Hello,

We build rotary tube furnaces for heat-treating powder. The powder feeder stands still and the furnace tube turns, so we need a vacuum-tight rotary coupling between them, with a pressure gauge and a gas valve on its standing side. We expect to take about 300 a year.

The feeder ends in a KF25 flange and the furnace tube in a KF40 flange, both to ISO 2861, with at most 115 mm between the two faces. The powder needs a clear way of at least 15 mm and must be let go at least 20 mm beyond the face of the furnace flange. Its dust must not get into whatever the coupling turns on.

The operator pumps down to 0.01 mbar and refills with argon or nitrogen from an 8 mm tube, setting the flow by hand up to 5 l/min. The furnace then runs at about 0.1 bar over atmosphere. Our relief valve opens at 1.5 bar, so the coupling must stay tight up to there, and the gauge must read from vacuum to that pressure.

The tube turns either way at up to 60 rpm, in runs of up to three days. The coupling sees 0 to 80 °C. The tube has its own rollers and the feeder a floating mount, so the coupling carries neither.

The clamp on the KF40 flange turns with the tube, and its wing nut sweeps a radius of 70 mm. Nothing may stand more than 230 mm above the axis, and the whole coupling should weigh no more than 1.4 kg. People will knock against whatever sticks out, so allow for a 100 N push from any side without a part breaking, leaking or working round in its thread.

---

**A seal that turns for three days**

I start with the turning seal, because everything else is arranged round it. A 15 mm powder way with a wall round it means sealing on about 25 mm. At 60 rpm a 25 mm surface passes 4.7 m a minute, or 20 km in a three-day run. Spring-loaded lip seals would be short and simple, but they would rub over all of that distance, with dust close by. I choose a magnetic fluid seal: a ring magnet between two toothed pole rings holds one ring of oil-based fluid on each tooth, and nothing solid rubs on the shaft there.

Each fluid ring holds its magnetisation times the change in flux density: 36 kA/m x 0.55 T = 20 kPa. Eight teeth in each of two pole rings give 16 stages, so 3.2 bar when centred. With every fit and run-out adding up, I estimate 0.07 mm off centre. At 80 °C that leaves about 1.8 bar, against the 1.5 bar of the relief valve. At the same flux density, six teeth a ring would leave 1.8 x 12/16 = 1.35 bar, which is too little. The radial gap is 0.1 mm, so the teeth still clear by 0.03 mm at worst. The teeth are 0.3 mm wide, with grooves 1 mm wide and 1 mm deep.

The flux has to cross the gap and return through the shaft, so shaft and pole rings are magnetic 17-4PH. The housing is 304 and the two spacers are aluminium, to keep the field out of the bearings. An O-ring round each pole ring closes the way past its outside. From the groove's floor to the housing is 1.15 mm for a 1.5 mm cord, which is 23% of squeeze.

**Which side stands still**

The shaft could turn with the furnace inside a standing housing. The powder would then have to cross from a standing tube into a turning one beside the seal. I let the hollow shaft stand, clamped to the feeder, and turn the housing round it. The powder then runs in a standing bore of 17 mm and leaves through a spout 25 mm beyond the KF40 face. Gauge and valve can sit straight on the shaft. A stock KF25 tee in the line would take 100 mm of the 115 mm by itself, so I weld a riser to the shaft instead. The coupling comes to 101 mm from face to face.

**Keeping a tenth of a millimetre**

Two bearings side by side on the air side would stay out of the dust, but their centres would be only 7 mm apart and the last tooth some 30 mm further on. An error of 0.01 mm between them would become 0.04 mm at that tooth. I put one bearing on each side of the seal, with centres 35.8 mm apart, and accept that the front one lives in process gas. It gets PFPE grease, and a PTFE felt ring in the housing's throat wipes the spout ahead of it. The felt is a filter, so the bearing's room can be pumped and refilled through it.

Two bearings of 25 mm bore would be tidy, but then the shaft's full diameter would pass the wet teeth during assembly before the front bearing could guide it. The front bearing is therefore a 6804, and the shaft steps down to 20 mm, which passes the teeth 2.5 mm clear. The rear one is a 6805. The spout screws on the shaft's end with M20 x 1 and clamps the front inner ring, so this bearing takes thrust both ways. The price is a wall of about 0.9 mm under the thread. At 10 N m the pull is about 10/(0.2 x 0.02) = 2.5 kN, or 50 MPa on that section.

The rear inner ring slides on the shaft. Three nested wave washers push it with 75 N to take the play out. Vacuum pulls the other way with 0.1 N/mm² on 24.9 mm, which is 49 N.

A cap with an M44 x 1 thread clamps outer rings, spacers, pole rings and magnet as one stack. Because the tube turns either way, cap and spout are both set in locking compound.

**Standing clear of the wing nut**

The wing nut sweeps 70 mm. With the tee 100 mm above the axis, the lowest point of the valve's handle as it turns is about 83 mm up. If the stem pointed toward the furnace, the handle would hang over the wing nut and leave 13 mm for fingers. That could crush one if the flow is set while the tube turns: ISO 13854 asks for 25 mm. So I set the valve in the tee with its stem toward the feeder, whose clamp stands still. The handle then keeps 118 mm from the KF40 face, measured along the axis. It reaches up to 34 mm past the KF25 face, and whether the feeder leaves room for a hand there has to be checked. A 100 mm gauge would bring the top to about 243 mm. I buy a 63 mm compound gauge, -1 to 1.5 bar, and the top comes to 205.5 mm.

Riser and valve enter the tee with G1/4 threads. Sealing on a shoulder would leave them pointing wherever the thread ends. Instead an O-ring on each nose seals in a plain bore, so the joint can be turned back by up to a turn and set in locking compound. I expect the compound to hold 15 N m. The worst push, on the corner of the handle, has a lever of about 89 mm round the riser when the valve is open, so 8.9 N m.

The valve is a needle on an M8 x 1 thread, three turns from shut to open, closing a 3 mm seat. Gas comes in above the seat and leaves below it through a slanted 2.5 mm hole. When the valve is shut, packing and stem thread are cut off from the vacuum. At 5 l/min the gas moves at 83 cm³/s through 4.9 mm², or 17 m/s, which costs only a few millibar. A bought twin-ferrule pair and a nut take the 8 mm tube.

**Making 300 a year**

That number suits bar stock and CNC lathes, with no moulds or castings. The gap decides the holdings: both bearing seats in the housing are ground together, and so are each pole ring's teeth and outside. The shaft is ground between centres after flange and riser are welded on, because the welds pull it. Tee and valve body are milled from flat bar, then turned at each port. The nuts come from hexagon bar. Bearings, magnet, fluid, O-rings, wave washers, ferrules, the handle's screw, gauge and its copper ring are bought.

Assembly begins with the welded, ground and leak-tested shaft. The housing is loaded with felt, front bearing, front spacer, pole ring, magnet, pole ring, spacer and rear bearing, and the cap is tightened. The fluid is dosed on the teeth by syringe. The wave washers go on the shaft, and the housing slides over a brass mandrel. The shaft's end enters the front bearing about 2.4 mm before the land reaches a tooth, so the magnet cannot pull the two together. Then come the spout, the tee with its gauge, the valve body, and last the stem, packing, handle and inlet fitting.

**Check against the brief**

- Flanges and gas tube: met, KF25, KF40 and 8 mm.
- Face to face: met, 101 mm of 115.
- Powder way and release: met, 17 mm clear where 15 is asked, and 25 mm beyond the face where 20 is.
- Dust: to be tested. The felt rubs and will need renewing, and dust can rise into the gauge's open passage, so a sintered filter has to go in below the gauge.
- Vacuum of 0.01 mbar: to be tested with helium, at rest and turning.
- Tight to 1.5 bar: about 1.8 bar by estimate, to be tested. Beyond that the fluid rings burst, then form again.
- Flow of 5 l/min: met by calculation.
- Gauge range: met, but 1.5 bar is the end of the scale and the running pressure is only one division.
- 60 rpm either way for three days, at 0 to 80 °C: no stop limits the turning; endurance to be tested.
- Wing nut: met, nothing that stands still hangs over it, and the handle is 118 mm from the KF40 face. Room for a hand above the feeder is to be checked.
- Height and mass: met, 205.5 mm of 230 and about 1.2 kg of 1.4.
- Push of 100 N: the riser's foot sees 100 N x 191 mm on 159 mm³, or 120 MPa, which 304 carries: it yields at no less than 155 MPa even at 100 °C. The threads in the tee hold by estimate, to be tested. Missed at the valve's stem: a push on the handle's end makes 2 N m, which turns the stem and changes the setting. The bar handle must give way to a knob that locks to the packing nut and turns only while it is pulled out. Still to be worked out are how it slides on a stem that rises 3 mm, what springs it back, and whether its locking steps are fine enough to set the flow. A push on the gauge puts 20 N m on the feeder's clamp or tilts the shaft in its bearings, so whether the clamp slips or the seal leaks must be tested too.

The weakest point is the preload. The softest set of wave washers gives about 50 N against 49 N of vacuum thrust, so almost nothing is left to hold the play out. A fourth washer must be added, with the shaft's collar set back 0.4 mm for it, which brings the softest set to about 67 N. The fluid also forbids solvent: the bore must be wiped dry.

The model that follows doesn't yet show the knob, the filter or the fourth washer, and that holds up its release.

design.py (build123d, millimetres) builds the pieces and their assembly, and ends with product, the parts list, where each made piece names the folder of its shop programs. Its other words: bodies: what moves as one, the first standing still; joins: how the copies of a body hold; joints: a tree, each at 0 in the pose drawn; holds_by: the pair that keeps a setting, or hand, or load; stops: copies that meet at the end of a range; order: each copy with the way it comes from, and how far; show: about six seconds of the product at work; stands: false if it is held, hung or bolted down; mounted: what a wall, door or bench holds; part_of: the larger machine; in_place: wound, tied or threaded where it sits; yearly: how many are made in a year; spec: the ratings, loads, sizes and flows of such a product; turn: leaves its place by turning.

FILE: design.py
"""Magnetic fluid sealed rotary coupling, KF25 to KF40, with compound gauge and purge valve."""
import math

from build123d import *


EDGE = 0.3  # broken edges
FIT = 0.03  # close sliding fit, off the inner piece
PLAY = 0.1  # free sliding fit
POINT_SLOPE = math.tan(math.radians(20))  # of a 140 degree drill

# Flanges to ISO 2861
KF25_D, KF25_RECESS = 40, 26.2
KF40_D, KF40_RECESS = 55, 41.2
KF_RIM, KF_DEPTH, KF_TAPER = 3, 2.5, 15
AXIS_HEIGHT = KF40_D / 2

# Places along the coupling, from the riser's axis
KF25_AT, CAP_AT, KF40_AT, MOUTH_AT = -34, 13.5, 67, 92

# Ball bearings to ISO 15. The front one, 6804, is clamped on both rings and takes all thrust; the rear one, 6805, floats on the shaft
BEARING_D, BEARING_L, INNER_RING_D, OUTER_RING_ID = 37, 7, 28.8, 29.2  # seat 37 K6
FRONT_D, FRONT_BORE, FRONT_INNER_D, FRONT_OUTER_ID = 32, 20, 23.8, 24.2  # seat 32 K6
JOURNAL_D, FRONT_JOURNAL_D = 24.99, 19.99  # 25 g5 and 20 g5
SHOULDER_D, FRONT_SHOULDER_D, INNER_SHOULDER_D = 34, 29.5, 23  # each bears on one ring only
SPACER_L, UNDERCUT_W, UNDERCUT_DEPTH = 2, 1, 0.2

# Standing side
SHAFT_D, BORE, SPOUT_D, MOUTH_D = 25, 17, 24.5, 21
FLANGE_L, SPIGOT_D = 8, 21  # the welded joint
SHAFT_AT, SHAFT_END = KF25_AT + KF_DEPTH, 80  # the end enters the front bearing before the land reaches a tooth
FUNNEL_D, FUNNEL_L, GAS_HOLE_D = 19, 1.7, 10
SPOUT_PITCH, SPOUT_THREAD_L, SHAFT_THREAD_L = 1, 8, 10  # M20 x 1: the spout is the front bearing's nut, at 10 N m
CREST_D = FRONT_BORE - FIT  # the shaft's thread slides through the bearing
COLLAR_D, COLLAR_L, RAMP_L = 28.6, 1.8, 1.5
WAVES, WAVE_ID, WAVE_T, WAVE_H = 3, 25.4, 0.4, 1.2  # nested: 75 N of preload, at 690 MPa
WAVE_SEAT_D, WAVE_SEAT_L = 25.2, 1.2

# Turning side
HOUSING_D, THROAT_D = 44.5, 27
CAP_D, CAP_L, CAP_CHAMFER, CAP_BEVEL = 48, 10, 1, 1.5
CAP_WALL, CAP_BORE, PIN_HOLE_D, PIN_CIRCLE = 3, 30, 2.5, 40  # two holes for a pin spanner
CAP_THREAD_D, CAP_PITCH, CAP_THREAD_L, CAP_RELIEF = 44, 1, 7, 1.5
PROUD = 0.5  # the stack stands clear of the housing's end and step, so that the cap clamps it
LEAD_IN_D, LEAD_IN_L = 38, 1.4  # for the O-rings
FELT_D, FELT_BORE, FELT_T = 31, 24, 2  # keeps powder from the bearing, and lets its room breathe
FELT_GROOVE_D, FRONT_WALL = 30.5, 1.5  # 14% squeeze

# Magnetic seal: 2 x 8 stages of 36 kA/m x 0.55 T hold 3.2 bar, or 1.8 bar at 80 C with all fits and run-outs adding up to 0.07 off centre
LAND_D, GAP, POLE_D, FILM, MENISCUS = 24.9, 0.1, BEARING_D - FIT, 0.03, 0.15
MAGNET_D, MAGNET_BORE, MAGNET_L = 36.8, 27, 6
TEETH, TOOTH_W, GROOVE_W, GROOVE_DEPTH = 8, 0.3, 1, 1  # in each pole ring's bore
CORD, GLAND_DEPTH, GLAND_W, POLE_ORING = 1.5, 1.15, 2, 34.5  # 23% squeeze, 77% fill
POLE_BORE, TOOTH_PITCH = LAND_D + 2 * GAP, TOOTH_W + GROOVE_W
POLE_L = TEETH * TOOTH_PITCH - GROOVE_W

# The stack: bearing, spacer, pole, magnet, pole, spacer, bearing
STACK_AT = CAP_AT + CAP_WALL
WAVES_AT = [STACK_AT - WAVE_H - i * WAVE_T for i in reversed(range(WAVES))]
COLLAR_AT, LAND_AT = WAVES_AT[0] - COLLAR_L, STACK_AT + BEARING_L
MAGNET_AT = LAND_AT + SPACER_L + POLE_L
POLES_AT = (MAGNET_AT - POLE_L, MAGNET_AT + MAGNET_L)
FRONT_AT = POLES_AT[1] + POLE_L + SPACER_L
STACK_END = FRONT_AT + BEARING_L
SPOUT_L, SPOUT_THREAD_END = MOUTH_AT - STACK_END, SHAFT_END - STACK_END

# Depths in the housing, from its open end
HOUSING_AT = STACK_AT + PROUD
HOUSING_L = KF40_AT - HOUSING_AT
STEP_DEPTH, SHOULDER_DEPTH = FRONT_AT - SPACER_L + PROUD - HOUSING_AT, STACK_END - HOUSING_AT
FELT_DEPTH = HOUSING_L - KF_DEPTH - FRONT_WALL - FELT_T

# Gas ports. A G1/4 stud is screwed home, turned back to face the right way, and set in locking compound, which holds 15 N m.
# The O-ring on its nose seals in a plain bore over that whole turn.
G14_D, G14_PITCH, G14_CORE = 13.16, 1.337, 11.8  # G1/4, ISO 228
M14_D, M14_PITCH, M14_CORE = 14, 1.5, 12.5
PORT_DEPTH, PORT_RELIEF, PORT_ORING, TURNED_BACK = 16.5, 2, 7.5, 0.7
PORT_BORE, PORT_BORE_L, PORT_LEAD_IN_D = 10, 4.5, 11
NOSE_D, NOSE_L, NOSE_LAND, PASSAGE_D = 9.95, 5.5, 1, 5
NOSE_ROOT = NOSE_L + (G14_D - NOSE_D) / 2
PILOT_D, PILOT_L, PILOT_ROOM_D = 5, 2, 5.5  # the gauge's stud end and port, as in EN 837
SEAL_D, SEAL_BORE, SEAL_T = 9.3, 5.4, 2.4  # copper profile ring, crushed from 3.2: it gives half a turn to aim the dial

# Tee and riser; heights from the coupling's axis, ports from the tee's middle
TEE_HEIGHT, TEE_W, TEE_DEEP, TEE_H = 100, 22, 20, 23
BOSS_D, BOSS_END = 19.5, 19.5
BRANCH_KNEE, BRANCH_END, BRANCH_END_D, GAUGE_FLOOR = 18, 24.5, 16.5, 7.1
RISER_FLOOR, VALVE_FLOOR = BOSS_END - PORT_DEPTH, BRANCH_END - PORT_DEPTH
RISER_D, RISER_TOP, RISER_THREAD_AT = 12, TEE_HEIGHT - RISER_FLOOR - TURNED_BACK, TEE_HEIGHT - BOSS_END
FOOT_D, FOOT_AT, FOOT_KNEE, FOOT_TOP = 17, 9, 11, 14.5
BELL_D, BELL_AT = 12, 11.5  # the foot is hollow, so that the weld fuses its whole rim and leaves no crevice

# Needle valve; heights along the stem and lengths along the ports, from the block's middle
VALVE_BACK, VALVE_ROLL = 39, 4
BLOCK_W, BLOCK = 22, 20
OUTLET_END, OUTLET_THREAD_AT = VALVE_BACK - VALVE_FLOOR - TURNED_BACK, 12.5
BONNET_D, BONNET_PITCH, BONNET_THREAD_AT, BONNET_TOP = 16, 1.5, 13.5, 30
BONNET_FOOT_D, BONNET_FOOT_TOP = 17, 11.2
SEAT_AT, ORIFICE_D, ORIFICE_END, CHAMBER_D, CROSS_BORE = -2.5, 3, -7.5, 7, 4
FEED_D, FEED_SLANT, FEED_CROSSES = 2.5, 13, 26  # from under the seat to the outlet: shut, the packing sees no vacuum
BOX_D, BOX_FLOOR, WASHER_L, PACKING_L, GLAND_L = 11, 21, 1.5, 4.5, 8  # stuffing box
STEM_D, STEM_TOP, FLAT_DEPTH, FLAT_L = 6, 61.5, 0.5, 5
STEM_THREAD_D, STEM_PITCH, STEM_THREAD_L, STROKE, TAPPED_TO = 8, 1, 10, 3, 6
NEEDLE_D, TIP_D, NEEDLE_ANGLE = 5, 1.5, 15  # the hard needle beds its own land in the seat's edge
NEEDLE_SLOPE = 2 * math.tan(math.radians(NEEDLE_ANGLE))
TIP_AT = SEAT_AT - (ORIFICE_D - TIP_D) / NEEDLE_SLOPE
NEEDLE_TOP = SEAT_AT + (NEEDLE_D - ORIFICE_D) / NEEDLE_SLOPE
STEM_SHOULDER = BOX_FLOOR - STROKE
NUT_AF, LOCKNUT_AT, LOCKNUT_L, LOCKNUT_TURN = 19, 15.5, 4, 25
NUT_AT, NUT_L, NUT_SKIRT_L, NUT_HEX_TOP, NUT_NECK_D, NUT_TURN = LOCKNUT_AT + LOCKNUT_L, 26.5, 2.5, 17, 17, 15
NUT_DEPTH = BOX_FLOOR + WASHER_L + PACKING_L + GLAND_L - NUT_AT
NUT_BORE, NUT_SINK = 6.5, 1
NUT_THREAD_L = 14
HANDLE_AT, HANDLE_D, HANDLE_L, HANDLE_TURN = 58, 11, 40, 10
RING_FROM_END, RING_W, RING_DEPTH = 5, 0.6, 0.25
SCREW_D, SCREW_PITCH, SCREW_L, SCREW_HEAD_D, SCREW_KEY = 4, 0.7, 12, 7, 3  # ISO 4762
SCREW_ROOM_D, SCREW_ROOM_L = 9, 7
FLAT_AT = STEM_D / 2 - FLAT_DEPTH

# Gas inlet: twin-ferrule fitting for 8 mm tube, M14 x 1.5; drawn finger-tight, with 3.7 of thread left for a pull-up of 1.9
INLET_END, INLET_THREAD_L, TUBE_BORE, TUBE_DEPTH, CONE_D, CONE_L = 28, 13, 8.1, 7, 10.3, 3
FERRULE_D, FRONT_FERRULE_L, BACK_FERRULE_L, CAM_L = 11.4, 3, 2.5, 1  # lengths beyond the inlet's face
INLET_NUT_AT, INLET_NUT_AF, INLET_NUT_L, INLET_HEX_L, INLET_NUT_THREAD_L = 20, 17, 20, 9, 11.7
INLET_GROOVE_AT, INLET_GROOVE_D, INLET_GROOVE_W = 13, 15.4, 1.5
INLET_NUT_DEPTH = INLET_END + FRONT_FERRULE_L + BACK_FERRULE_L - INLET_NUT_AT - (M14_CORE - FERRULE_D) / 2 * POINT_SLOPE

# Gauge; depths toward the reader, from its socket's axis
GAUGE_HEIGHT, CASE_D, CASE_BACK, CASE_FRONT = 169.5, 62, -10, 17.5
BEZEL_D, BEZEL_BORE, BEZEL_BACK, BEZEL_FRONT = 66, 55, 16, 21.5
DIAL_D, DIAL_AT, DIAL_T, WINDOW_T, GASKET_T = 58, 12.5, 0.5, 2, 0.5
SCALE_R, SCALE_SWEEP, TICK_L, POINTER_TURN, POINTER_AT = 24.5, 270, 2.5, 36, 14.5
DIAL_SCREW_X, DIAL_SCREW_DROP, DIAL_SCREW_D, DIAL_SCREW_L = 5, 15.5, 2, 4
DIAL_SCREWS = [(side * DIAL_SCREW_X, -DIAL_SCREW_DROP) for side in (-1, 1)]
ARBOR_D, ARBOR_L, VENT_D, VENT_L = 1.5, 8, 8, 4
SOCKET_AF, SOCKET_D, SOCKET_NECK_D, STUD_L, STUD_THREAD_TOP, BEAD, BEAD_L = 14, 18, 12, 14.5, 11, 1, 2.5


def rod(d, start, end, mode=Mode.ADD):
    with Locations((0, 0, (start + end) / 2)):
        Cylinder(d / 2, abs(end - start), mode=mode)


def bore(d, start, end):
    rod(d, start, end, Mode.SUBTRACT)


def turned(*points, plane=Plane.XY, mode=Mode.ADD):
    """Revolves (diameter, height) points about the plane's normal."""
    outline = [(0, points[0][1]), *[(d / 2, z) for d, z in points], (0, points[-1][1])]
    with BuildSketch(Plane(plane.origin, plane.x_dir, -plane.y_dir)) as half:
        Polygon(*dict.fromkeys(outline), align=None)
    revolve(half.sketch, Axis(plane.origin, plane.z_dir), mode=mode)


def drilled(d, start, end, plane=Plane.XY):
    """A blind hole that ends in a 140 degree point."""
    point = math.copysign(d / 2 * POINT_SLOPE, end - start)
    turned((d, start), (d, end), (0, end + point), plane=plane, mode=Mode.SUBTRACT)


def hexagon(af, start, end):
    """A hexagon with its corners chamfered at 30 degrees."""
    face, corners = af - 2 * EDGE, af / math.cos(math.radians(30))
    rise = (corners - face) / 2 * math.tan(math.radians(30))
    with BuildPart() as prism:
        with BuildSketch(Plane.XY.offset(start)):
            RegularPolygon(corners / 2, 6)
        extrude(amount=end - start)
        turned((face, start), (corners + PLAY, start + rise), (corners + PLAY, end - rise), (face, end), mode=Mode.INTERSECT)
    add(prism.part)


def rims(piece, *places):
    """The round edges at these (diameter, height) places."""
    circles = piece.edges().filter_by(GeomType.CIRCLE)
    return [e for e in circles for d, z in places if abs(2 * e.radius - d) + (e.arc_center - (0, 0, z)).length < 0.001]


def kf_hub(flange_d, tube_d):
    """A KF flange's thickness where its back meets the tube."""
    return KF_RIM + (flange_d - tube_d) / 2 * math.tan(math.radians(KF_TAPER))


def stud_end(end):
    """The outline of a G1/4 stud, from its thread over the O-ring's groove to its end."""
    root, wall = PORT_BORE - 2 * GLAND_DEPTH, end - NOSE_LAND
    return [(G14_D, end - NOSE_ROOT), (NOSE_D, end - NOSE_L), (NOSE_D, wall - GLAND_W), (root, wall - GLAND_W), (root, wall),
            (NOSE_D, wall), (NOSE_D, end - EDGE), (NOSE_D - 2 * EDGE, end)]


def ring(d, hole, length, edge=0.0):
    with BuildPart() as piece:
        with BuildSketch():
            Circle(d / 2)
            Circle(hole / 2, mode=Mode.SUBTRACT)
        extrude(amount=length)
        if edge:
            chamfer(rims(piece, (d, 0), (d, length)), edge)
    return piece.part


def o_ring(hole):
    with BuildPart() as piece:
        Torus((hole + CORD) / 2, CORD / 2)
    return piece.part


def make_flange():
    hub = kf_hub(KF25_D, SHAFT_D)
    with BuildPart() as flange:
        turned((KF25_D, 0), (KF25_D, KF_RIM), (SHAFT_D, hub), (SHAFT_D, FLANGE_L))
        bore(SPIGOT_D, 0, FLANGE_L)
        bore(KF25_RECESS, 0, KF_DEPTH)  # takes the KF25 centring ring
        fillet(rims(flange, (SHAFT_D, hub)), 1)
        chamfer(rims(flange, (KF25_D, 0), (KF25_RECESS, 0), (SPIGOT_D, FLANGE_L)), EDGE)
    return flange.part


def make_shaft():
    neck_at, thread_at = KF25_AT + FLANGE_L, SHAFT_END - SHAFT_THREAD_L
    with BuildPart() as shaft:
        rod(SPIGOT_D - FIT, SHAFT_AT, neck_at)
        rod(SHAFT_D, neck_at, COLLAR_AT)
        rod(COLLAR_D, COLLAR_AT, WAVES_AT[0])
        rod(WAVE_SEAT_D, WAVES_AT[0], WAVES_AT[0] + WAVE_SEAT_L)
        rod(JOURNAL_D, WAVES_AT[0], LAND_AT)
        turned((LAND_D, LAND_AT), (LAND_D, FRONT_AT - RAMP_L), (INNER_SHOULDER_D, FRONT_AT))
        rod(FRONT_BORE - 2 * UNDERCUT_DEPTH, FRONT_AT, FRONT_AT + UNDERCUT_W)
        turned((FRONT_JOURNAL_D, FRONT_AT + UNDERCUT_W), (FRONT_JOURNAL_D, thread_at - SPOUT_PITCH), (CREST_D, thread_at), (CREST_D, SHAFT_END))
        turned((FUNNEL_D, SHAFT_AT), (BORE, SHAFT_AT + FUNNEL_L), (BORE, SHAFT_END), mode=Mode.SUBTRACT)
        drilled(GAS_HOLE_D, 0, -SHAFT_D, Plane.YZ)
        chamfer(rims(shaft, (CREST_D, SHAFT_END)), 0.7 * SPOUT_PITCH)
        chamfer(rims(shaft, (BORE, SHAFT_END), (COLLAR_D, COLLAR_AT)), EDGE)
    return shaft.part


def make_spout():
    with BuildPart() as spout:
        turned((INNER_SHOULDER_D, 0), (SPOUT_D, RAMP_L), (SPOUT_D, SPOUT_L))
        bore(FRONT_BORE, 0, SPOUT_L)  # plain on the journal, then threaded
        bore(MOUTH_D, SPOUT_THREAD_END, SPOUT_L)
        chamfer(rims(spout, (SPOUT_D, SPOUT_L), (MOUTH_D, SPOUT_L), (FRONT_BORE, 0)), EDGE)
    return spout.part


def make_riser():
    with BuildPart() as riser:
        turned((FOOT_D, FOOT_AT), (FOOT_D, FOOT_KNEE), (RISER_D, FOOT_TOP), (RISER_D, RISER_THREAD_AT - 1), (G14_D, RISER_THREAD_AT),
               *stud_end(RISER_TOP))
        fillet(rims(riser, (FOOT_D, FOOT_KNEE)), 4)
        bore(PASSAGE_D, FOOT_AT, RISER_TOP)
        turned((BELL_D, FOOT_AT), (BELL_D, BELL_AT), (0, BELL_AT + BELL_D / 2), mode=Mode.SUBTRACT)
        Cylinder(SHAFT_D / 2, 2 * FOOT_D, rotation=(0, 90, 0), mode=Mode.SUBTRACT)  # saddle
    return riser.part


def make_housing():
    hub = HOUSING_L - kf_hub(KF40_D, HOUSING_D)
    with BuildPart() as housing:
        rod(CAP_THREAD_D, 0, CAP_THREAD_L)
        turned((HOUSING_D, CAP_THREAD_L), (HOUSING_D, hub), (KF40_D, HOUSING_L - KF_RIM), (KF40_D, HOUSING_L))
        bore(THROAT_D, 0, HOUSING_L)
        bore(KF40_RECESS, HOUSING_L - KF_DEPTH, HOUSING_L)  # takes the KF40 centring ring
        turned((LEAD_IN_D, 0), (BEARING_D, LEAD_IN_L), (BEARING_D, STEP_DEPTH), mode=Mode.SUBTRACT)
        bore(FRONT_D, 0, SHOULDER_DEPTH)
        bore(FRONT_D + 2 * UNDERCUT_DEPTH, SHOULDER_DEPTH - UNDERCUT_W, SHOULDER_DEPTH)
        bore(FRONT_SHOULDER_D, 0, SHOULDER_DEPTH + PROUD)  # clears the bearing's shield
        bore(FELT_GROOVE_D, FELT_DEPTH, FELT_DEPTH + FELT_T)
        chamfer(rims(housing, (CAP_THREAD_D, 0)), 0.7 * CAP_PITCH)
        chamfer(rims(housing, (KF40_D, HOUSING_L), (KF40_RECESS, HOUSING_L), (FRONT_D, STEP_DEPTH)), EDGE)
    return housing.part


def make_cap():
    with BuildPart() as cap:
        rod(CAP_D, 0, CAP_L)
        bore(CAP_BORE, 0, CAP_L)
        bore(SHOULDER_D, CAP_WALL - PROUD, CAP_L)  # clears the bearing's shield
        bore(CAP_THREAD_D, CAP_WALL, CAP_L)
        bore(CAP_THREAD_D + EDGE, CAP_WALL, CAP_WALL + CAP_RELIEF)  # thread relief
        with PolarLocations(PIN_CIRCLE / 2, 2, 90):
            bore(PIN_HOLE_D, 0, CAP_WALL)
        chamfer(rims(cap, (CAP_D, 0)), CAP_CHAMFER)
        chamfer(rims(cap, (CAP_D, CAP_L)), CAP_BEVEL)
        chamfer(rims(cap, (CAP_BORE, 0), (CAP_THREAD_D, CAP_L)), EDGE)
    return cap.part


def make_pole_ring():
    with BuildPart() as pole:
        add(ring(POLE_D, POLE_BORE, POLE_L, EDGE))
        with Locations((0, 0, (POLE_L - GLAND_W) / 2)):
            add(ring(BEARING_D, BEARING_D - 2 * GLAND_DEPTH, GLAND_W), mode=Mode.SUBTRACT)
        with Locations(*[(0, 0, i * TOOTH_PITCH) for i in range(TEETH - 1)]):
            bore(POLE_BORE + 2 * GROOVE_DEPTH, TOOTH_W, TOOTH_PITCH)
    return pole.part


def make_spacer():
    return ring(BEARING_D - PLAY, SHOULDER_D, SPACER_L)


def make_front_spacer():
    return ring(FRONT_D - PLAY, FRONT_SHOULDER_D, SPACER_L)


def make_felt_ring():
    return ring(FELT_D, FELT_BORE, FELT_T)


def port(plane, d, end, floor, *below):
    """A threaded port with a relief at its floor, and the steps that lie below it."""
    turned((d + 2 * EDGE, end), (d, end - EDGE), (d, floor + PORT_RELIEF), (d + EDGE, floor + PORT_RELIEF), (d + EDGE, floor),
           *below, plane=plane, mode=Mode.SUBTRACT)


def make_tee():
    with BuildPart() as tee:
        Box(TEE_W, TEE_DEEP, TEE_H)
        rod(BOSS_D, -BOSS_END, BOSS_END)
        chamfer(rims(tee, (BOSS_D, -BOSS_END), (BOSS_D, BOSS_END)), EDGE)
        turned((BOSS_D, VALVE_FLOOR), (BOSS_D, BRANCH_KNEE), (BRANCH_END_D, BRANCH_END), plane=Plane.ZX)
        port(Plane.XY, M14_D, BOSS_END, GAUGE_FLOOR, (PILOT_ROOM_D, GAUGE_FLOOR), (PILOT_ROOM_D, GAUGE_FLOOR - PILOT_L))
        for plane, end, floor in (Plane.YX, BOSS_END, RISER_FLOOR), (Plane.ZX, BRANCH_END, VALVE_FLOOR):
            port(plane, G14_D, end, floor + NOSE_L, (PORT_LEAD_IN_D, floor + NOSE_L), (PORT_BORE, floor + PORT_BORE_L), (PORT_BORE, floor))
        bore(PASSAGE_D, -RISER_FLOOR, GAUGE_FLOOR)
        drilled(CROSS_BORE, VALVE_FLOOR, 0, Plane.ZX)
    return tee.part


def make_valve_body():
    feed = Plane(Location((0, -FEED_CROSSES, 0), (-90 - FEED_SLANT, 0, 0)))
    with BuildPart() as body:
        Box(BLOCK_W, BLOCK, BLOCK)
        rod(BONNET_FOOT_D, 0, BONNET_FOOT_TOP)
        rod(BONNET_D, 0, BONNET_TOP)
        chamfer(rims(body, (BONNET_D, BONNET_TOP)), 1)
        turned((G14_D, 0), *stud_end(OUTLET_END), plane=Plane.XZ)
        turned((M14_D, 0), (M14_D, INLET_END - 1), (M14_D - 2, INLET_END), plane=Plane.ZX)
        bore(BOX_D, BOX_FLOOR, BONNET_TOP)
        bore(STEM_THREAD_D, TAPPED_TO, BOX_FLOOR)
        bore(CHAMBER_D, SEAT_AT, TAPPED_TO)
        drilled(ORIFICE_D, SEAT_AT, ORIFICE_END)
        drilled(PASSAGE_D, OUTLET_END, FEED_CROSSES, Plane.XZ)
        drilled(CROSS_BORE, INLET_END, 0, Plane.ZX)
        drilled(TUBE_BORE, INLET_END, INLET_END - TUBE_DEPTH, Plane.ZX)
        turned((CONE_D, INLET_END), (TUBE_BORE, INLET_END - CONE_L), plane=Plane.ZX, mode=Mode.SUBTRACT)
        drilled(FEED_D, 0, FEED_CROSSES / math.cos(math.radians(FEED_SLANT)), feed)
        chamfer(rims(body, (BOX_D, BONNET_TOP)), EDGE)
    return body.part


def make_stem():
    thread_at, shank, root = STEM_SHOULDER - STEM_THREAD_L, STEM_D - FIT, STEM_THREAD_D - 1.4 * STEM_PITCH
    with BuildPart() as stem:
        turned((TIP_D, TIP_AT), (NEEDLE_D, NEEDLE_TOP), (NEEDLE_D, thread_at))
        rod(STEM_THREAD_D, thread_at, STEM_SHOULDER)
        rod(shank, STEM_SHOULDER, STEM_TOP)
        chamfer(rims(stem, (STEM_THREAD_D, thread_at)), (STEM_THREAD_D - root) / 2)
        chamfer(rims(stem, (shank, STEM_TOP)), EDGE)
        with Locations((0, -FLAT_AT - STEM_D / 2, HANDLE_AT)):
            Box(STEM_D, STEM_D, FLAT_L, mode=Mode.SUBTRACT)  # flat for the handle's screw
    return stem.part


def make_packing_washer():
    with BuildPart() as washer:
        add(ring(BOX_D - PLAY, STEM_D + PLAY, WASHER_L))
        chamfer(rims(washer, (BOX_D - PLAY, 0)), EDGE)
    return washer.part


def make_packing():
    return ring(BOX_D, STEM_D - FIT, PACKING_L)


def make_gland():
    return ring(BOX_D - PLAY, STEM_D + PLAY, GLAND_L, EDGE)


def make_locknut():
    with BuildPart() as nut:
        hexagon(NUT_AF, 0, LOCKNUT_L)
        bore(BONNET_D, 0, LOCKNUT_L)
        chamfer(rims(nut, (BONNET_D, 0), (BONNET_D, LOCKNUT_L)), PLAY)
    return nut.part


def make_packing_nut():
    skirt = NUT_AF - 2 * EDGE
    with BuildPart() as nut:
        rod(skirt, 0, NUT_SKIRT_L)
        hexagon(NUT_AF, NUT_SKIRT_L, NUT_HEX_TOP)
        rod(NUT_NECK_D, NUT_HEX_TOP, NUT_L)
        bore(NUT_BORE, 0, NUT_L)
        bore(BONNET_D - BONNET_PITCH, 0, NUT_DEPTH)
        bore(BONNET_D, 0, NUT_THREAD_L)
        chamfer(rims(nut, (NUT_NECK_D, NUT_L)), 2 * EDGE)
        chamfer(rims(nut, (NUT_BORE, NUT_L)), NUT_SINK)
        chamfer(rims(nut, (skirt, 0), (BONNET_D, 0)), EDGE)
    return nut.part


def make_handle():
    end = HANDLE_L / 2
    with BuildPart() as handle:
        rod(HANDLE_D, -end, end)
        with Locations(*[(0, 0, side * (end - RING_FROM_END) - RING_W / 2) for side in (-1, 1)]):
            add(ring(HANDLE_D + 1, HANDLE_D - 2 * RING_DEPTH, RING_W), mode=Mode.SUBTRACT)
        bore(SCREW_ROOM_D, end - SCREW_ROOM_L, end)
        bore(SCREW_D, 0, end)
        turned((STEM_D, -HANDLE_D), (STEM_D, STEM_TOP - HANDLE_AT), plane=Plane.ZX, mode=Mode.SUBTRACT)
        chamfer(rims(handle, (HANDLE_D, -end), (HANDLE_D, end), (SCREW_ROOM_D, end)), EDGE)
    return handle.part


def make_inlet_nut():
    collar = INLET_NUT_AF - 2 * EDGE
    with BuildPart() as nut:
        hexagon(INLET_NUT_AF, 0, INLET_HEX_L)
        rod(collar, INLET_HEX_L, INLET_NUT_L)
        with Locations((0, 0, INLET_GROOVE_AT)):
            add(ring(INLET_NUT_AF, INLET_GROOVE_D, INLET_GROOVE_W), mode=Mode.SUBTRACT)
        bore(TUBE_BORE, 0, INLET_NUT_L)
        drilled(M14_CORE, 0, INLET_NUT_DEPTH)  # its cone drives the back ferrule
        bore(M14_D, 0, INLET_NUT_THREAD_L)
        chamfer(rims(nut, (M14_D, 0)), EDGE)
        fillet(rims(nut, (collar, INLET_NUT_L)), 1)
    return nut.part


def make_front_ferrule():
    with BuildPart() as ferrule:
        turned((TUBE_BORE, -CONE_L), (CONE_D, 0), (FERRULE_D, CONE_L / 2), (FERRULE_D, FRONT_FERRULE_L))
        bore(TUBE_BORE - PLAY, -CONE_L, FRONT_FERRULE_L)
        chamfer(rims(ferrule, (TUBE_BORE - PLAY, FRONT_FERRULE_L)), CAM_L)  # closes the back ferrule's nose on the tube
    return ferrule.part


def make_back_ferrule():
    tube = TUBE_BORE - PLAY
    with BuildPart() as ferrule:
        turned((tube + 2 * EDGE, EDGE - CAM_L), (tube + 2 * CAM_L, 0), (tube + 2 * CAM_L, CAM_L), (FERRULE_D, CAM_L),
               (FERRULE_D, BACK_FERRULE_L), (0, BACK_FERRULE_L + FERRULE_D / 2 * POINT_SLOPE))
        bore(tube, -CAM_L, FERRULE_D)
    return ferrule.part


def make_handle_screw():
    with BuildPart() as screw:
        rod(SCREW_D, -SCREW_L, 0)
        rod(SCREW_HEAD_D, 0, SCREW_D)
        chamfer(rims(screw, (SCREW_D, -SCREW_L), (SCREW_HEAD_D, SCREW_D)), 0.4)
        with BuildSketch(Plane.XY.offset(SCREW_D)):
            RegularPolygon(SCREW_KEY / 2, 6, major_radius=False)
        extrude(amount=-2.2, mode=Mode.SUBTRACT)
    return screw.part


def make_magnetic_fluid():
    """One pole's charge: a film on the shaft and a liquid ring round the tip of each tooth."""
    with BuildPart() as fluid:
        add(ring(LAND_D + 2 * FILM, LAND_D, POLE_L))
        with Locations(*[(0, 0, i * TOOTH_PITCH - MENISCUS) for i in range(TEETH)]):
            add(ring(POLE_BORE + 2 * MENISCUS, LAND_D, TOOTH_W + 2 * MENISCUS))
        add(make_pole_ring(), mode=Mode.SUBTRACT)
    return fluid.part


def make_wave_washer():
    wave, turns = (WAVE_H - WAVE_T) / 2, [math.radians(a) for a in range(0, 360, 10)]
    inner, outer = (Edge.make_spline([(d / 2 * math.cos(a), d / 2 * math.sin(a), wave + wave * math.cos(3 * a)) for a in turns],
                                     periodic=True) for d in (WAVE_ID, COLLAR_D))
    with BuildPart() as washer:
        extrude(Face.make_surface_from_curves(inner, outer), amount=WAVE_T, dir=(0, 0, 1))
    return washer.part


def make_gauge_socket():
    centre = GAUGE_HEIGHT - TEE_HEIGHT - GAUGE_FLOOR - SEAL_T
    with BuildPart() as socket:
        with BuildSketch():  # weld bead under the case
            RectangleRounded(SOCKET_AF + BEAD, SOCKET_AF + BEAD, 2 * BEAD)
        extrude(amount=centre)
        with Locations((0, 0, centre)):
            Cylinder(CASE_D / 2 + BEAD_L, SOCKET_D, rotation=(90, 0, 0), mode=Mode.INTERSECT)
        with BuildSketch(Plane.XY.offset(STUD_L)):
            Rectangle(SOCKET_AF, SOCKET_AF)
            Circle(SOCKET_D / 2, mode=Mode.INTERSECT)
        extrude(amount=centre - STUD_L)
        with Locations((0, 0, centre)):
            Cylinder(CASE_D / 2, SOCKET_D, rotation=(90, 0, 0), mode=Mode.SUBTRACT)
        turned((PILOT_D, -PILOT_L), (PILOT_D, 0), (M14_CORE, 0), (M14_D, M14_PITCH / 2), (M14_D, STUD_THREAD_TOP),
               (SOCKET_NECK_D, STUD_THREAD_TOP + 1), (SOCKET_NECK_D, STUD_L))
        drilled(ORIFICE_D, -PILOT_L, centre - CASE_D / 2 - 2)  # leads to the Bourdon tube
    return socket.part


def make_gauge_case():
    with BuildPart() as case:  # Bourdon tube and movement are undrawn
        rod(CASE_D, CASE_BACK, CASE_FRONT)
        fillet(rims(case, (CASE_D, CASE_BACK)), 2)
        bore(DIAL_D, DIAL_AT, CASE_FRONT)
        bore(ARBOR_D + PLAY, POINTER_AT - ARBOR_L, DIAL_AT)
        bore(2 * ARBOR_D + PLAY, POINTER_AT - ARBOR_L, POINTER_AT - ARBOR_L + ARBOR_D + PLAY)
        with Locations(*DIAL_SCREWS):
            bore(DIAL_SCREW_D, DIAL_AT - DIAL_SCREW_L - 1, DIAL_AT)
        turned((VENT_D, CASE_D / 2 - VENT_L), (VENT_D, CASE_D), plane=Plane.ZX, mode=Mode.SUBTRACT)
    return case.part


def make_gauge_bezel():
    lip = CASE_FRONT + WINDOW_T + GASKET_T
    with BuildPart() as bezel:
        rod(BEZEL_D, BEZEL_BACK, BEZEL_FRONT)
        fillet(rims(bezel, (BEZEL_D, BEZEL_BACK), (BEZEL_D, BEZEL_FRONT)), 1.5)
        turned((CASE_D, BEZEL_BACK), (CASE_D, lip), (BEZEL_BORE, lip), (BEZEL_BORE, lip + 0.5), (CASE_D, BEZEL_FRONT),
               mode=Mode.SUBTRACT)
    return bezel.part


def make_gauge_window():
    with BuildPart() as window:
        rod(CASE_D, 0, WINDOW_T)
    return window.part


def make_gauge_dial():
    last = 90 - SCALE_SWEEP / 2
    with BuildPart() as dial:
        with BuildSketch():
            Circle(DIAL_D / 2)
            Circle((ARBOR_D + PLAY) / 2, mode=Mode.SUBTRACT)
            with Locations(*DIAL_SCREWS):
                Circle(DIAL_SCREW_D / 2 + PLAY, mode=Mode.SUBTRACT)
            with PolarLocations(SCALE_R - TICK_L / 2, 26, last, SCALE_SWEEP, endpoint=True):
                Rectangle(TICK_L, 0.3, mode=Mode.SUBTRACT)  # every 0.01 MPa
            marks = PolarLocations(SCALE_R - 1.4 * TICK_L, 6, last, SCALE_SWEEP, endpoint=True).local_locations
            with Locations(marks.pop(3)):
                Rectangle(0.7, 2 * TICK_L, mode=Mode.SUBTRACT)  # the band at zero
            with Locations(*marks):
                Rectangle(TICK_L, 0.7, mode=Mode.SUBTRACT)  # every 0.05 MPa
        extrude(amount=DIAL_T)
    return dial.part


def make_gauge_pointer():
    tail, tail_r, tip_r = 13, 1.8, 0.25
    with BuildPart() as pointer:
        with BuildSketch():
            Polygon((-tail_r, -tail), (tail_r, -tail), (tip_r, SCALE_R), (-tip_r, SCALE_R), align=None)
            with Locations((0, -tail)):
                Circle(tail_r)
            Circle(2 * ARBOR_D)
            Circle(ARBOR_D / 2, mode=Mode.SUBTRACT)
        extrude(amount=DIAL_T)
    return pointer.part


def make_gauge_hub():
    with BuildPart() as hub:
        rod(ARBOR_D, -ARBOR_L, DIAL_T)
        rod(2 * ARBOR_D, -ARBOR_L, ARBOR_D - ARBOR_L)  # pinion
        turned((5.5, DIAL_T), (5.5, 1), (4.5, 1.4))
    return hub.part


def make_gauge_screw():
    head_d, head_h = 4, 1.6
    with BuildPart() as screw:
        rod(DIAL_SCREW_D, -DIAL_SCREW_L, 0)
        rod(head_d, 0, head_h)
        fillet(rims(screw, (head_d, head_h)), head_h / 2)
        with BuildSketch(Plane.XY.offset(head_h)):
            Rectangle(2.2, 0.6)
            Rectangle(0.6, 2.2)
        extrude(amount=-1, mode=Mode.SUBTRACT)
    return screw.part


def make_gauge_plug():
    with BuildPart() as plug:
        turned((16, -2), (16, 1), (14, 1.6), (3, 1.6), (3, 4.5), (1.5, 5))
        with Locations((0, 0, -CASE_D / 2)):
            Cylinder(CASE_D / 2, CASE_D, rotation=(90, 0, 0), mode=Mode.SUBTRACT)
        rod(VENT_D, -VENT_L, 0)
    return plug.part


CENTRE = Pos(0, 0, AXIS_HEIGHT)
COUPLING = CENTRE * Rot(0, 90, 0)
TEE = CENTRE * Pos(0, 0, TEE_HEIGHT)
VALVE = TEE * Pos(0, VALVE_BACK, 0) * Rot(0, VALVE_ROLL - 90, 0)  # stem toward the feeder, away from the turning clamp
STEM = VALVE * Rot(0, 0, HANDLE_TURN)
HANDLE = STEM * Pos(0, 0, HANDLE_AT) * Rot(90, 0, 0)
INLET = VALVE * Rot(-90, 0, 0)
GAUGE = CENTRE * Pos(0, 0, GAUGE_HEIGHT) * Rot(90, 0, 0)


def at(frame, z, turn=0):
    return frame * Location((0, 0, z), (0, 0, turn))


def point(frame, z):
    return list(at(frame, z).position)


def thread(male, d, pitch, start, end, axis=(0, 0, 1)):
    return {"male": male, "d": d, "pitch": pitch, "from": [start * a for a in axis], "to": [end * a for a in axis]}

if __name__ == "__main__":
    assembly = Compound(children=[
        COUPLING * make_shaft(),  # Shaft-1
        at(COUPLING, KF25_AT) * make_flange(),  # Flange-1
        at(COUPLING, STACK_END) * make_spout(),  # Spout-1
        CENTRE * make_riser(),  # Riser-1
        at(COUPLING, HOUSING_AT) * make_housing(),  # Housing-1
        at(COUPLING, CAP_AT) * make_cap(),  # Cap-1
        *[at(COUPLING, z) * make_wave_washer() for z in WAVES_AT],  # Wave washer
        at(COUPLING, STACK_AT) * ring(INNER_RING_D, SHAFT_D, BEARING_L),  # Bearing inner ring-1
        at(COUPLING, STACK_AT) * ring(BEARING_D, OUTER_RING_ID, BEARING_L, EDGE),  # Bearing outer ring-1
        at(COUPLING, FRONT_AT) * ring(FRONT_INNER_D, FRONT_BORE, BEARING_L),  # Front bearing inner ring-1
        at(COUPLING, FRONT_AT) * ring(FRONT_D, FRONT_OUTER_ID, BEARING_L, EDGE),  # Front bearing outer ring-1
        at(COUPLING, LAND_AT) * make_spacer(),  # Spacer-1
        at(COUPLING, FRONT_AT - SPACER_L) * make_front_spacer(),  # Front spacer-1
        *[at(COUPLING, z) * make_pole_ring() for z in POLES_AT],  # Pole ring
        *[at(COUPLING, z + POLE_L / 2) * o_ring(POLE_ORING) for z in POLES_AT],  # Pole O-ring
        at(COUPLING, MAGNET_AT) * ring(MAGNET_D, MAGNET_BORE, MAGNET_L, EDGE),  # Ring magnet-1
        *[at(COUPLING, z) * make_magnetic_fluid() for z in POLES_AT],  # Magnetic fluid
        at(COUPLING, HOUSING_AT + FELT_DEPTH) * make_felt_ring(),  # Felt ring-1
        TEE * make_tee(),  # Tee-1
        at(CENTRE, RISER_TOP - NOSE_LAND - GLAND_W / 2) * o_ring(PORT_ORING),  # Port O-ring-1
        at(INLET, NOSE_LAND + GLAND_W / 2 - OUTLET_END) * o_ring(PORT_ORING),  # Port O-ring-2
        at(TEE, GAUGE_FLOOR) * ring(SEAL_D, SEAL_BORE, SEAL_T, SEAL_T / 3),  # Sealing washer-1
        VALVE * make_valve_body(),  # Valve body-1
        STEM * make_stem(),  # Stem-1
        at(VALVE, BOX_FLOOR) * make_packing_washer(),  # Packing washer-1
        at(VALVE, BOX_FLOOR + WASHER_L) * make_packing(),  # Packing-1
        at(VALVE, BOX_FLOOR + WASHER_L + PACKING_L) * make_gland(),  # Gland-1
        at(VALVE, LOCKNUT_AT, LOCKNUT_TURN) * make_locknut(),  # Locknut-1
        at(VALVE, NUT_AT, NUT_TURN) * make_packing_nut(),  # Packing nut-1
        HANDLE * make_handle(),  # Handle-1
        at(HANDLE, FLAT_AT + SCREW_L) * make_handle_screw(),  # Handle screw-1
        at(INLET, INLET_END) * make_front_ferrule(),  # Front ferrule-1
        at(INLET, INLET_END + FRONT_FERRULE_L) * make_back_ferrule(),  # Back ferrule-1
        at(INLET, INLET_NUT_AT, 30) * make_inlet_nut(),  # Inlet nut-1
        at(TEE, GAUGE_FLOOR + SEAL_T) * make_gauge_socket(),  # Gauge socket-1
        GAUGE * make_gauge_case(),  # Gauge case-1
        GAUGE * make_gauge_bezel(),  # Gauge bezel-1
        at(GAUGE, CASE_FRONT) * make_gauge_window(),  # Gauge window-1
        at(GAUGE, CASE_FRONT + WINDOW_T) * ring(CASE_D, BEZEL_BORE - 1, GASKET_T + PLAY),  # Gauge gasket-1
        at(GAUGE, DIAL_AT) * make_gauge_dial(),  # Gauge dial-1
        at(GAUGE, POINTER_AT, POINTER_TURN) * make_gauge_pointer(),  # Gauge pointer-1
        at(GAUGE, POINTER_AT) * make_gauge_hub(),  # Gauge hub-1
        *[GAUGE * Pos(x, y, DIAL_AT + DIAL_T) * make_gauge_screw() for x, y in DIAL_SCREWS],  # Gauge screw
        at(CENTRE, GAUGE_HEIGHT + CASE_D / 2) * make_gauge_plug(),  # Gauge plug-1
    ])

X, BACK, Y, UP, DOWN, FRONT = [1, 0, 0], [-1, 0, 0], [0, 1, 0], [0, 0, 1], [0, 0, -1], [0, -1, 0]
STEM_WAY, SCREW_WAY = list(VALVE.z_axis.direction), list(HANDLE.z_axis.direction)
OPEN = 360 * STROKE / STEM_PITCH
VACUUM = POINTER_TURN - SCALE_SWEEP / 2
GAUGE_UNIT = "compound pressure gauge 63, stainless, -1 to 1.5 bar, M14x1.5 below"
BEARING_GRADE = "ZZ, class P6, PFPE vacuum grease"
GAUGE_COPIES = [f"Gauge {n}-1" for n in "socket case bezel window gasket dial pointer hub screw plug".split()] + ["Gauge screw-2"]
SS304, SS316, SS174 = "stainless steel 304", "stainless steel 316", "stainless steel 17-4PH"


def made(folder, material, *threads, finish="stainless steel"):
    return {"folder": folder, "material": material, "finish": finish, "threads": list(threads)}


def bought(name, material, grams, finish="stainless steel", **more):
    return {"bought": name, "material": material, "grams": grams, "finish": finish, **more}


def put(way, travel, *copies):
    return {"put": list(copies), "from": way, "travel": travel}


product = {
    "name": "Magnetic fluid sealed rotary coupling",
    "yearly": 300,
    "pieces": {
        "Shaft": made("shaft", SS174, thread(True, FRONT_BORE, SPOUT_PITCH, SHAFT_END, SHAFT_END - SHAFT_THREAD_L)),
        "Spout": made("spout", SS304, thread(False, FRONT_BORE, SPOUT_PITCH, SPOUT_THREAD_END - SPOUT_THREAD_L, SPOUT_THREAD_END)),
        "Flange": made("flange", SS304),
        "Riser": made("riser", SS304, thread(True, G14_D, G14_PITCH, RISER_TOP - NOSE_ROOT, RISER_THREAD_AT)),
        "Housing": made("housing", SS304, thread(True, CAP_THREAD_D, CAP_PITCH, 0, CAP_THREAD_L)),
        "Cap": made("cap", SS304, thread(False, CAP_THREAD_D, CAP_PITCH, CAP_L, CAP_WALL + CAP_RELIEF)),
        "Pole ring": made("pole_ring", SS174),
        "Spacer": made("spacer", "aluminium 6061-T6", finish="aluminium"),
        "Front spacer": made("front_spacer", "aluminium 6061-T6", finish="aluminium"),
        "Felt ring": made("felt_ring", "felt", finish="dark grey felt"),  # dry PTFE needle felt
        "Tee": made("tee", SS304, thread(False, M14_D, M14_PITCH, BOSS_END, GAUGE_FLOOR + PORT_RELIEF),
                    thread(False, G14_D, G14_PITCH, BOSS_END, RISER_FLOOR + NOSE_L + PORT_RELIEF, DOWN),
                    thread(False, G14_D, G14_PITCH, BRANCH_END, VALVE_FLOOR + NOSE_L + PORT_RELIEF, Y)),
        "Valve body": made("valve_body", SS316, thread(True, BONNET_D, BONNET_PITCH, BONNET_TOP, BONNET_THREAD_AT),
                           thread(False, STEM_THREAD_D, STEM_PITCH, BOX_FLOOR, TAPPED_TO),
                           thread(True, G14_D, G14_PITCH, OUTLET_END - NOSE_ROOT, OUTLET_THREAD_AT, FRONT),
                           thread(True, M14_D, M14_PITCH, INLET_END, INLET_END - INLET_THREAD_L, Y)),
        "Stem": made("stem", SS174, thread(True, STEM_THREAD_D, STEM_PITCH, STEM_SHOULDER - STEM_THREAD_L, STEM_SHOULDER)),
        "Packing washer": made("packing_washer", SS316),
        "Packing": made("packing", "PTFE", finish="white plastic"),
        "Gland": made("gland", SS316),
        "Locknut": made("locknut", SS304, thread(False, BONNET_D, BONNET_PITCH, 0, LOCKNUT_L)),
        "Packing nut": made("packing_nut", SS304, thread(False, BONNET_D, BONNET_PITCH, 0, NUT_THREAD_L)),
        "Handle": made("handle", SS304, thread(False, SCREW_D, SCREW_PITCH, HANDLE_L / 2 - SCREW_ROOM_L, STEM_D / 2)),
        "Inlet nut": made("inlet_nut", SS316, thread(False, M14_D, M14_PITCH, 0, INLET_NUT_THREAD_L)),
        # balls, cage and shields are drawn as one with the outer ring
        "Bearing inner ring": {"bought": "BEARING 6805", "grade": BEARING_GRADE},
        "Bearing outer ring": {"bought": "BEARING 6805", "grade": BEARING_GRADE},
        "Front bearing inner ring": {"bought": "BEARING 6804", "grade": BEARING_GRADE},
        "Front bearing outer ring": {"bought": "BEARING 6804", "grade": BEARING_GRADE},
        "Pole O-ring": {"bought": "ORING 34.5x1.5", "material": "rubber FKM"},
        "Port O-ring": {"bought": "ORING 7.5x1.5", "material": "rubber FKM"},
        "Sealing washer": bought("profile sealing ring for gauges, 5.4 x 9.3 x 3.2, soft copper", "copper", 0.8, "copper"),
        "Handle screw": {"bought": "ISO4762 M4x12", "material": SS304, "finish": "stainless steel"},
        "Ring magnet": bought("ring magnet 36.8 x 27 x 6, magnetised along, SmCo", "magnet SmCo", 25, "nickel"),
        # a black liquid, drawn as a solid in the shape that the field gives it
        "Magnetic fluid": bought("magnetic fluid, PFPE base, 45 mT, 0.12 ml", "magnetite in PFPE oil", 0.25, "black plastic"),
        "Wave washer": bought("wave spring washer 25.4 x 28.6 x 0.4, free height 2, 25 N", "stainless spring steel 301", 0.4, flexible=True),
        "Front ferrule": bought("front ferrule for 8 mm tube", SS316, 1),
        "Back ferrule": bought("back ferrule for 8 mm tube", SS316, 0.8),
        "Gauge socket": bought(GAUGE_UNIT, SS316, 35, threads=[thread(True, M14_D, M14_PITCH, STUD_THREAD_TOP, 0)]),
        "Gauge case": bought(GAUGE_UNIT, SS304, 65, threads=[
            {"male": False, "d": DIAL_SCREW_D, "pitch": 0.4, "from": [x, y, DIAL_AT], "to": [x, y, DIAL_AT - DIAL_SCREW_L - 1]}
            for x, y in DIAL_SCREWS]),
        "Gauge bezel": bought(GAUGE_UNIT, SS304, 12),
        "Gauge window": bought(GAUGE_UNIT, "glass", 15, "clear"),
        "Gauge gasket": bought(GAUGE_UNIT, "rubber NBR", 0.5, "#6e7072 plastic"),  # bare grey rubber
        "Gauge dial": bought(GAUGE_UNIT, "aluminium", 3.5, "white paint"),
        "Gauge pointer": bought(GAUGE_UNIT, "aluminium", 0.2, "black paint"),
        "Gauge hub": bought(GAUGE_UNIT, SS304, 0.2),
        "Gauge screw": bought(GAUGE_UNIT, SS304, 0.2, threads=[thread(True, DIAL_SCREW_D, 0.4, 0, -DIAL_SCREW_L)]),
        "Gauge plug": bought(GAUGE_UNIT, "rubber NBR", 0.6, "#9a9a98 plastic"),  # bare grey rubber
    },
    "bodies": {
        "shaft": ["Shaft-1"],
        "housing": ["Housing-1", "Cap-1", "Ring magnet-1", "Felt ring-1", "Spacer-1", "Front spacer-1",
                    "Bearing outer ring-1", "Front bearing outer ring-1",  # the fluid is sheared between pole ring and shaft
                    *[f"{n}-{i}" for n in ("Pole ring", "Pole O-ring", "Magnetic fluid") for i in (1, 2)]],
        "stem": ["Stem-1", "Handle-1", "Handle screw-1"],
        "pointer": ["Gauge pointer-1", "Gauge hub-1"],
    },
    "joins": [
        ["Flange-1", "Shaft-1", "weld"], ["Riser-1", "Shaft-1", "weld"],  # TIG; the flange from inside
        # neither is a magnet: the pole ring leads the ring magnet's field into the fluid
        *[[f"Magnetic fluid-{n}", f"Pole ring-{n}", "magnet"] for n in (1, 2)],
        # these are held by their threads; the glue is anaerobic locking compound: high strength in the tee, vacuum grade on the spout
        ["Tee-1", "Riser-1", "glue"], ["Valve body-1", "Tee-1", "glue"], ["Gauge socket-1", "Tee-1", "glue"],
        ["Cap-1", "Housing-1", "glue"], ["Spout-1", "Shaft-1", "glue"], ["Handle screw-1", "Handle-1", "glue"],
        ["Gauge bezel-1", "Gauge case-1", "crimp"], ["Gauge plug-1", "Gauge case-1", "press"],
        ["Gauge hub-1", "Gauge pointer-1", "press"],
    ],
    "joints": [
        {"name": "turn", "type": "hinge", "on": "shaft", "moves": "housing", "at": point(COUPLING, MAGNET_AT), "axis": X},
        {"name": "valve", "type": "screw", "on": "shaft", "moves": "stem", "at": point(VALVE, STEM_SHOULDER), "axis": STEM_WAY,
         "pitch": STEM_PITCH, "range": [0, OPEN], "holds_by": ["Packing-1", "Stem-1"]},
        {"name": "pointer", "type": "hinge", "on": "shaft", "moves": "pointer", "at": point(GAUGE, POINTER_AT), "axis": Y,
         "range": [VACUUM, VACUUM + SCALE_SWEEP], "holds_by": "load"},
    ],
    "stops": [{"joint": "valve", "at": 0, "between": ["Stem-1", "Valve body-1"]},
              {"joint": "valve", "at": OPEN, "between": ["Stem-1", "Packing washer-1"]}],
    "order": [  # threaded pieces are screwed on, O-rings stretched on, the felt folded into its groove
        {"put": ["Shaft-1"]}, put(BACK, 15, "Flange-1"), put(UP, 15, "Riser-1"),
        *[{"group": f"pole {n}", "steps": [{"put": [f"Pole ring-{n}"]}, put(X, 15, f"Pole O-ring-{n}")]} for n in (1, 2)],
        {"group": "seal", "steps": [  # the housing centres each ring; the teeth are then dosed by syringe, and the field holds the fluid
            {"put": ["Housing-1"]}, put(X, 15, "Felt ring-1"), put(BACK, 50, "Front bearing inner ring-1", "Front bearing outer ring-1"),
            *[put(BACK, 50, n) for n in ("Front spacer-1", "@pole 2", "Ring magnet-1", "@pole 1", "Spacer-1")],
            put(BACK, 15, "Bearing inner ring-1", "Bearing outer ring-1"), put(BACK, 15, "Cap-1"),
            *[{"put": [f"Magnetic fluid-{n}"], "in_place": "poured"} for n in (2, 1)]]},
        *[put(X, 70, f"Wave washer-{i + 1}") for i in range(WAVES)],
        put(X, 70, "@seal"), put(X, 30, "Spout-1"),  # a brass mandrel in the bore leads the shaft into the front bearing
        {"group": "tee", "steps": [{"put": ["Tee-1"]}, put(UP, 30, "Sealing washer-1"), put(UP, 30, *GAUGE_COPIES)]},  # in a vise
        put(UP, 10, "Port O-ring-1"), put(UP, 30, "@tee"),
        {"group": "valve", "steps": [{"put": ["Valve body-1"]}, put(FRONT, 10, "Port O-ring-2")]}, put(Y, 30, "@valve"),
        *[put(STEM_WAY, 60, f"{n}-1") for n in ("Stem", "Packing washer", "Packing", "Gland", "Locknut", "Packing nut", "Handle")],
        put(SCREW_WAY, 30, "Handle screw-1"),
        *[put(Y, 30, f"{n}-1") for n in ("Front ferrule", "Back ferrule", "Inlet nut")],
    ],
    "show": [
        {"move": {"pointer": VACUUM}, "seconds": 1},
        {"move": {"valve": OPEN, "pointer": 20}, "seconds": 2},
        {"move": {"valve": 0}, "seconds": 1.5},
        {"move": {"turn": 720}, "seconds": 2, "steady": True},
    ],
    "stands": False,
    "mounted": ["Flange-1"],  # in the feeder's KF25 clamp; the furnace's KF40 clamp holds and turns the housing
    "part_of": "rotary tube furnace",
    "spec": {
        "mates": [["Flange-1", "KF25 flange", point(COUPLING, KF25_AT), BACK],
                  ["Housing-1", "KF40 flange", point(COUPLING, KF40_AT), X],
                  ["Valve body-1", "twin-ferrule fitting 8", point(INLET, INLET_END), Y]],
        "vacuum": ["Flange-1", "Shaft-1", "Housing-1", "Riser-1", "Tee-1", "Valve body-1"],
        "wetted": ["Flange-1", "Shaft-1", "Spout-1", "Housing-1", "Felt ring-1", "Front bearing inner ring-1", "Front bearing outer ring-1",
                   "Front spacer-1", "Pole ring-2", "Pole O-ring-2", "Magnetic fluid-2", "Riser-1", "Tee-1", "Port O-ring-1", "Port O-ring-2",
                   "Sealing washer-1", "Gauge socket-1", "Valve body-1", "Stem-1", "Packing washer-1", "Packing-1", "Front ferrule-1"],
        "meets": ["Ar", "N2"], "mbar": 0.01, "bar": 1.5, "range_c": [0, 80], "bake_c": 80, "rpm": 60, "grams": 1200,
        "flows": [{"of": "argon", "bar": 1.5, "in": point(INLET, INLET_END), "out": point(COUPLING, MOUTH_AT - 2),
                   "open": {"valve": OPEN}, "shut": {"valve": 0}},
                  {"of": "powder in argon", "bar": 0.1, "in": point(COUPLING, SHAFT_AT + 2), "out": point(COUPLING, MOUTH_AT - 2),
                   "bore": BORE}],
        "loads": [{"joint": "valve", "newton_metres": 1}, {"in": "Housing-1", "bar": 1.5},
                  {"on": "Gauge case-1", "newtons": 100, "way": Y, "at": point(GAUGE, 0)},
                  {"on": "Handle-1", "newtons": 100, "way": DOWN, "at": point(HANDLE, 0)}],
    },
}
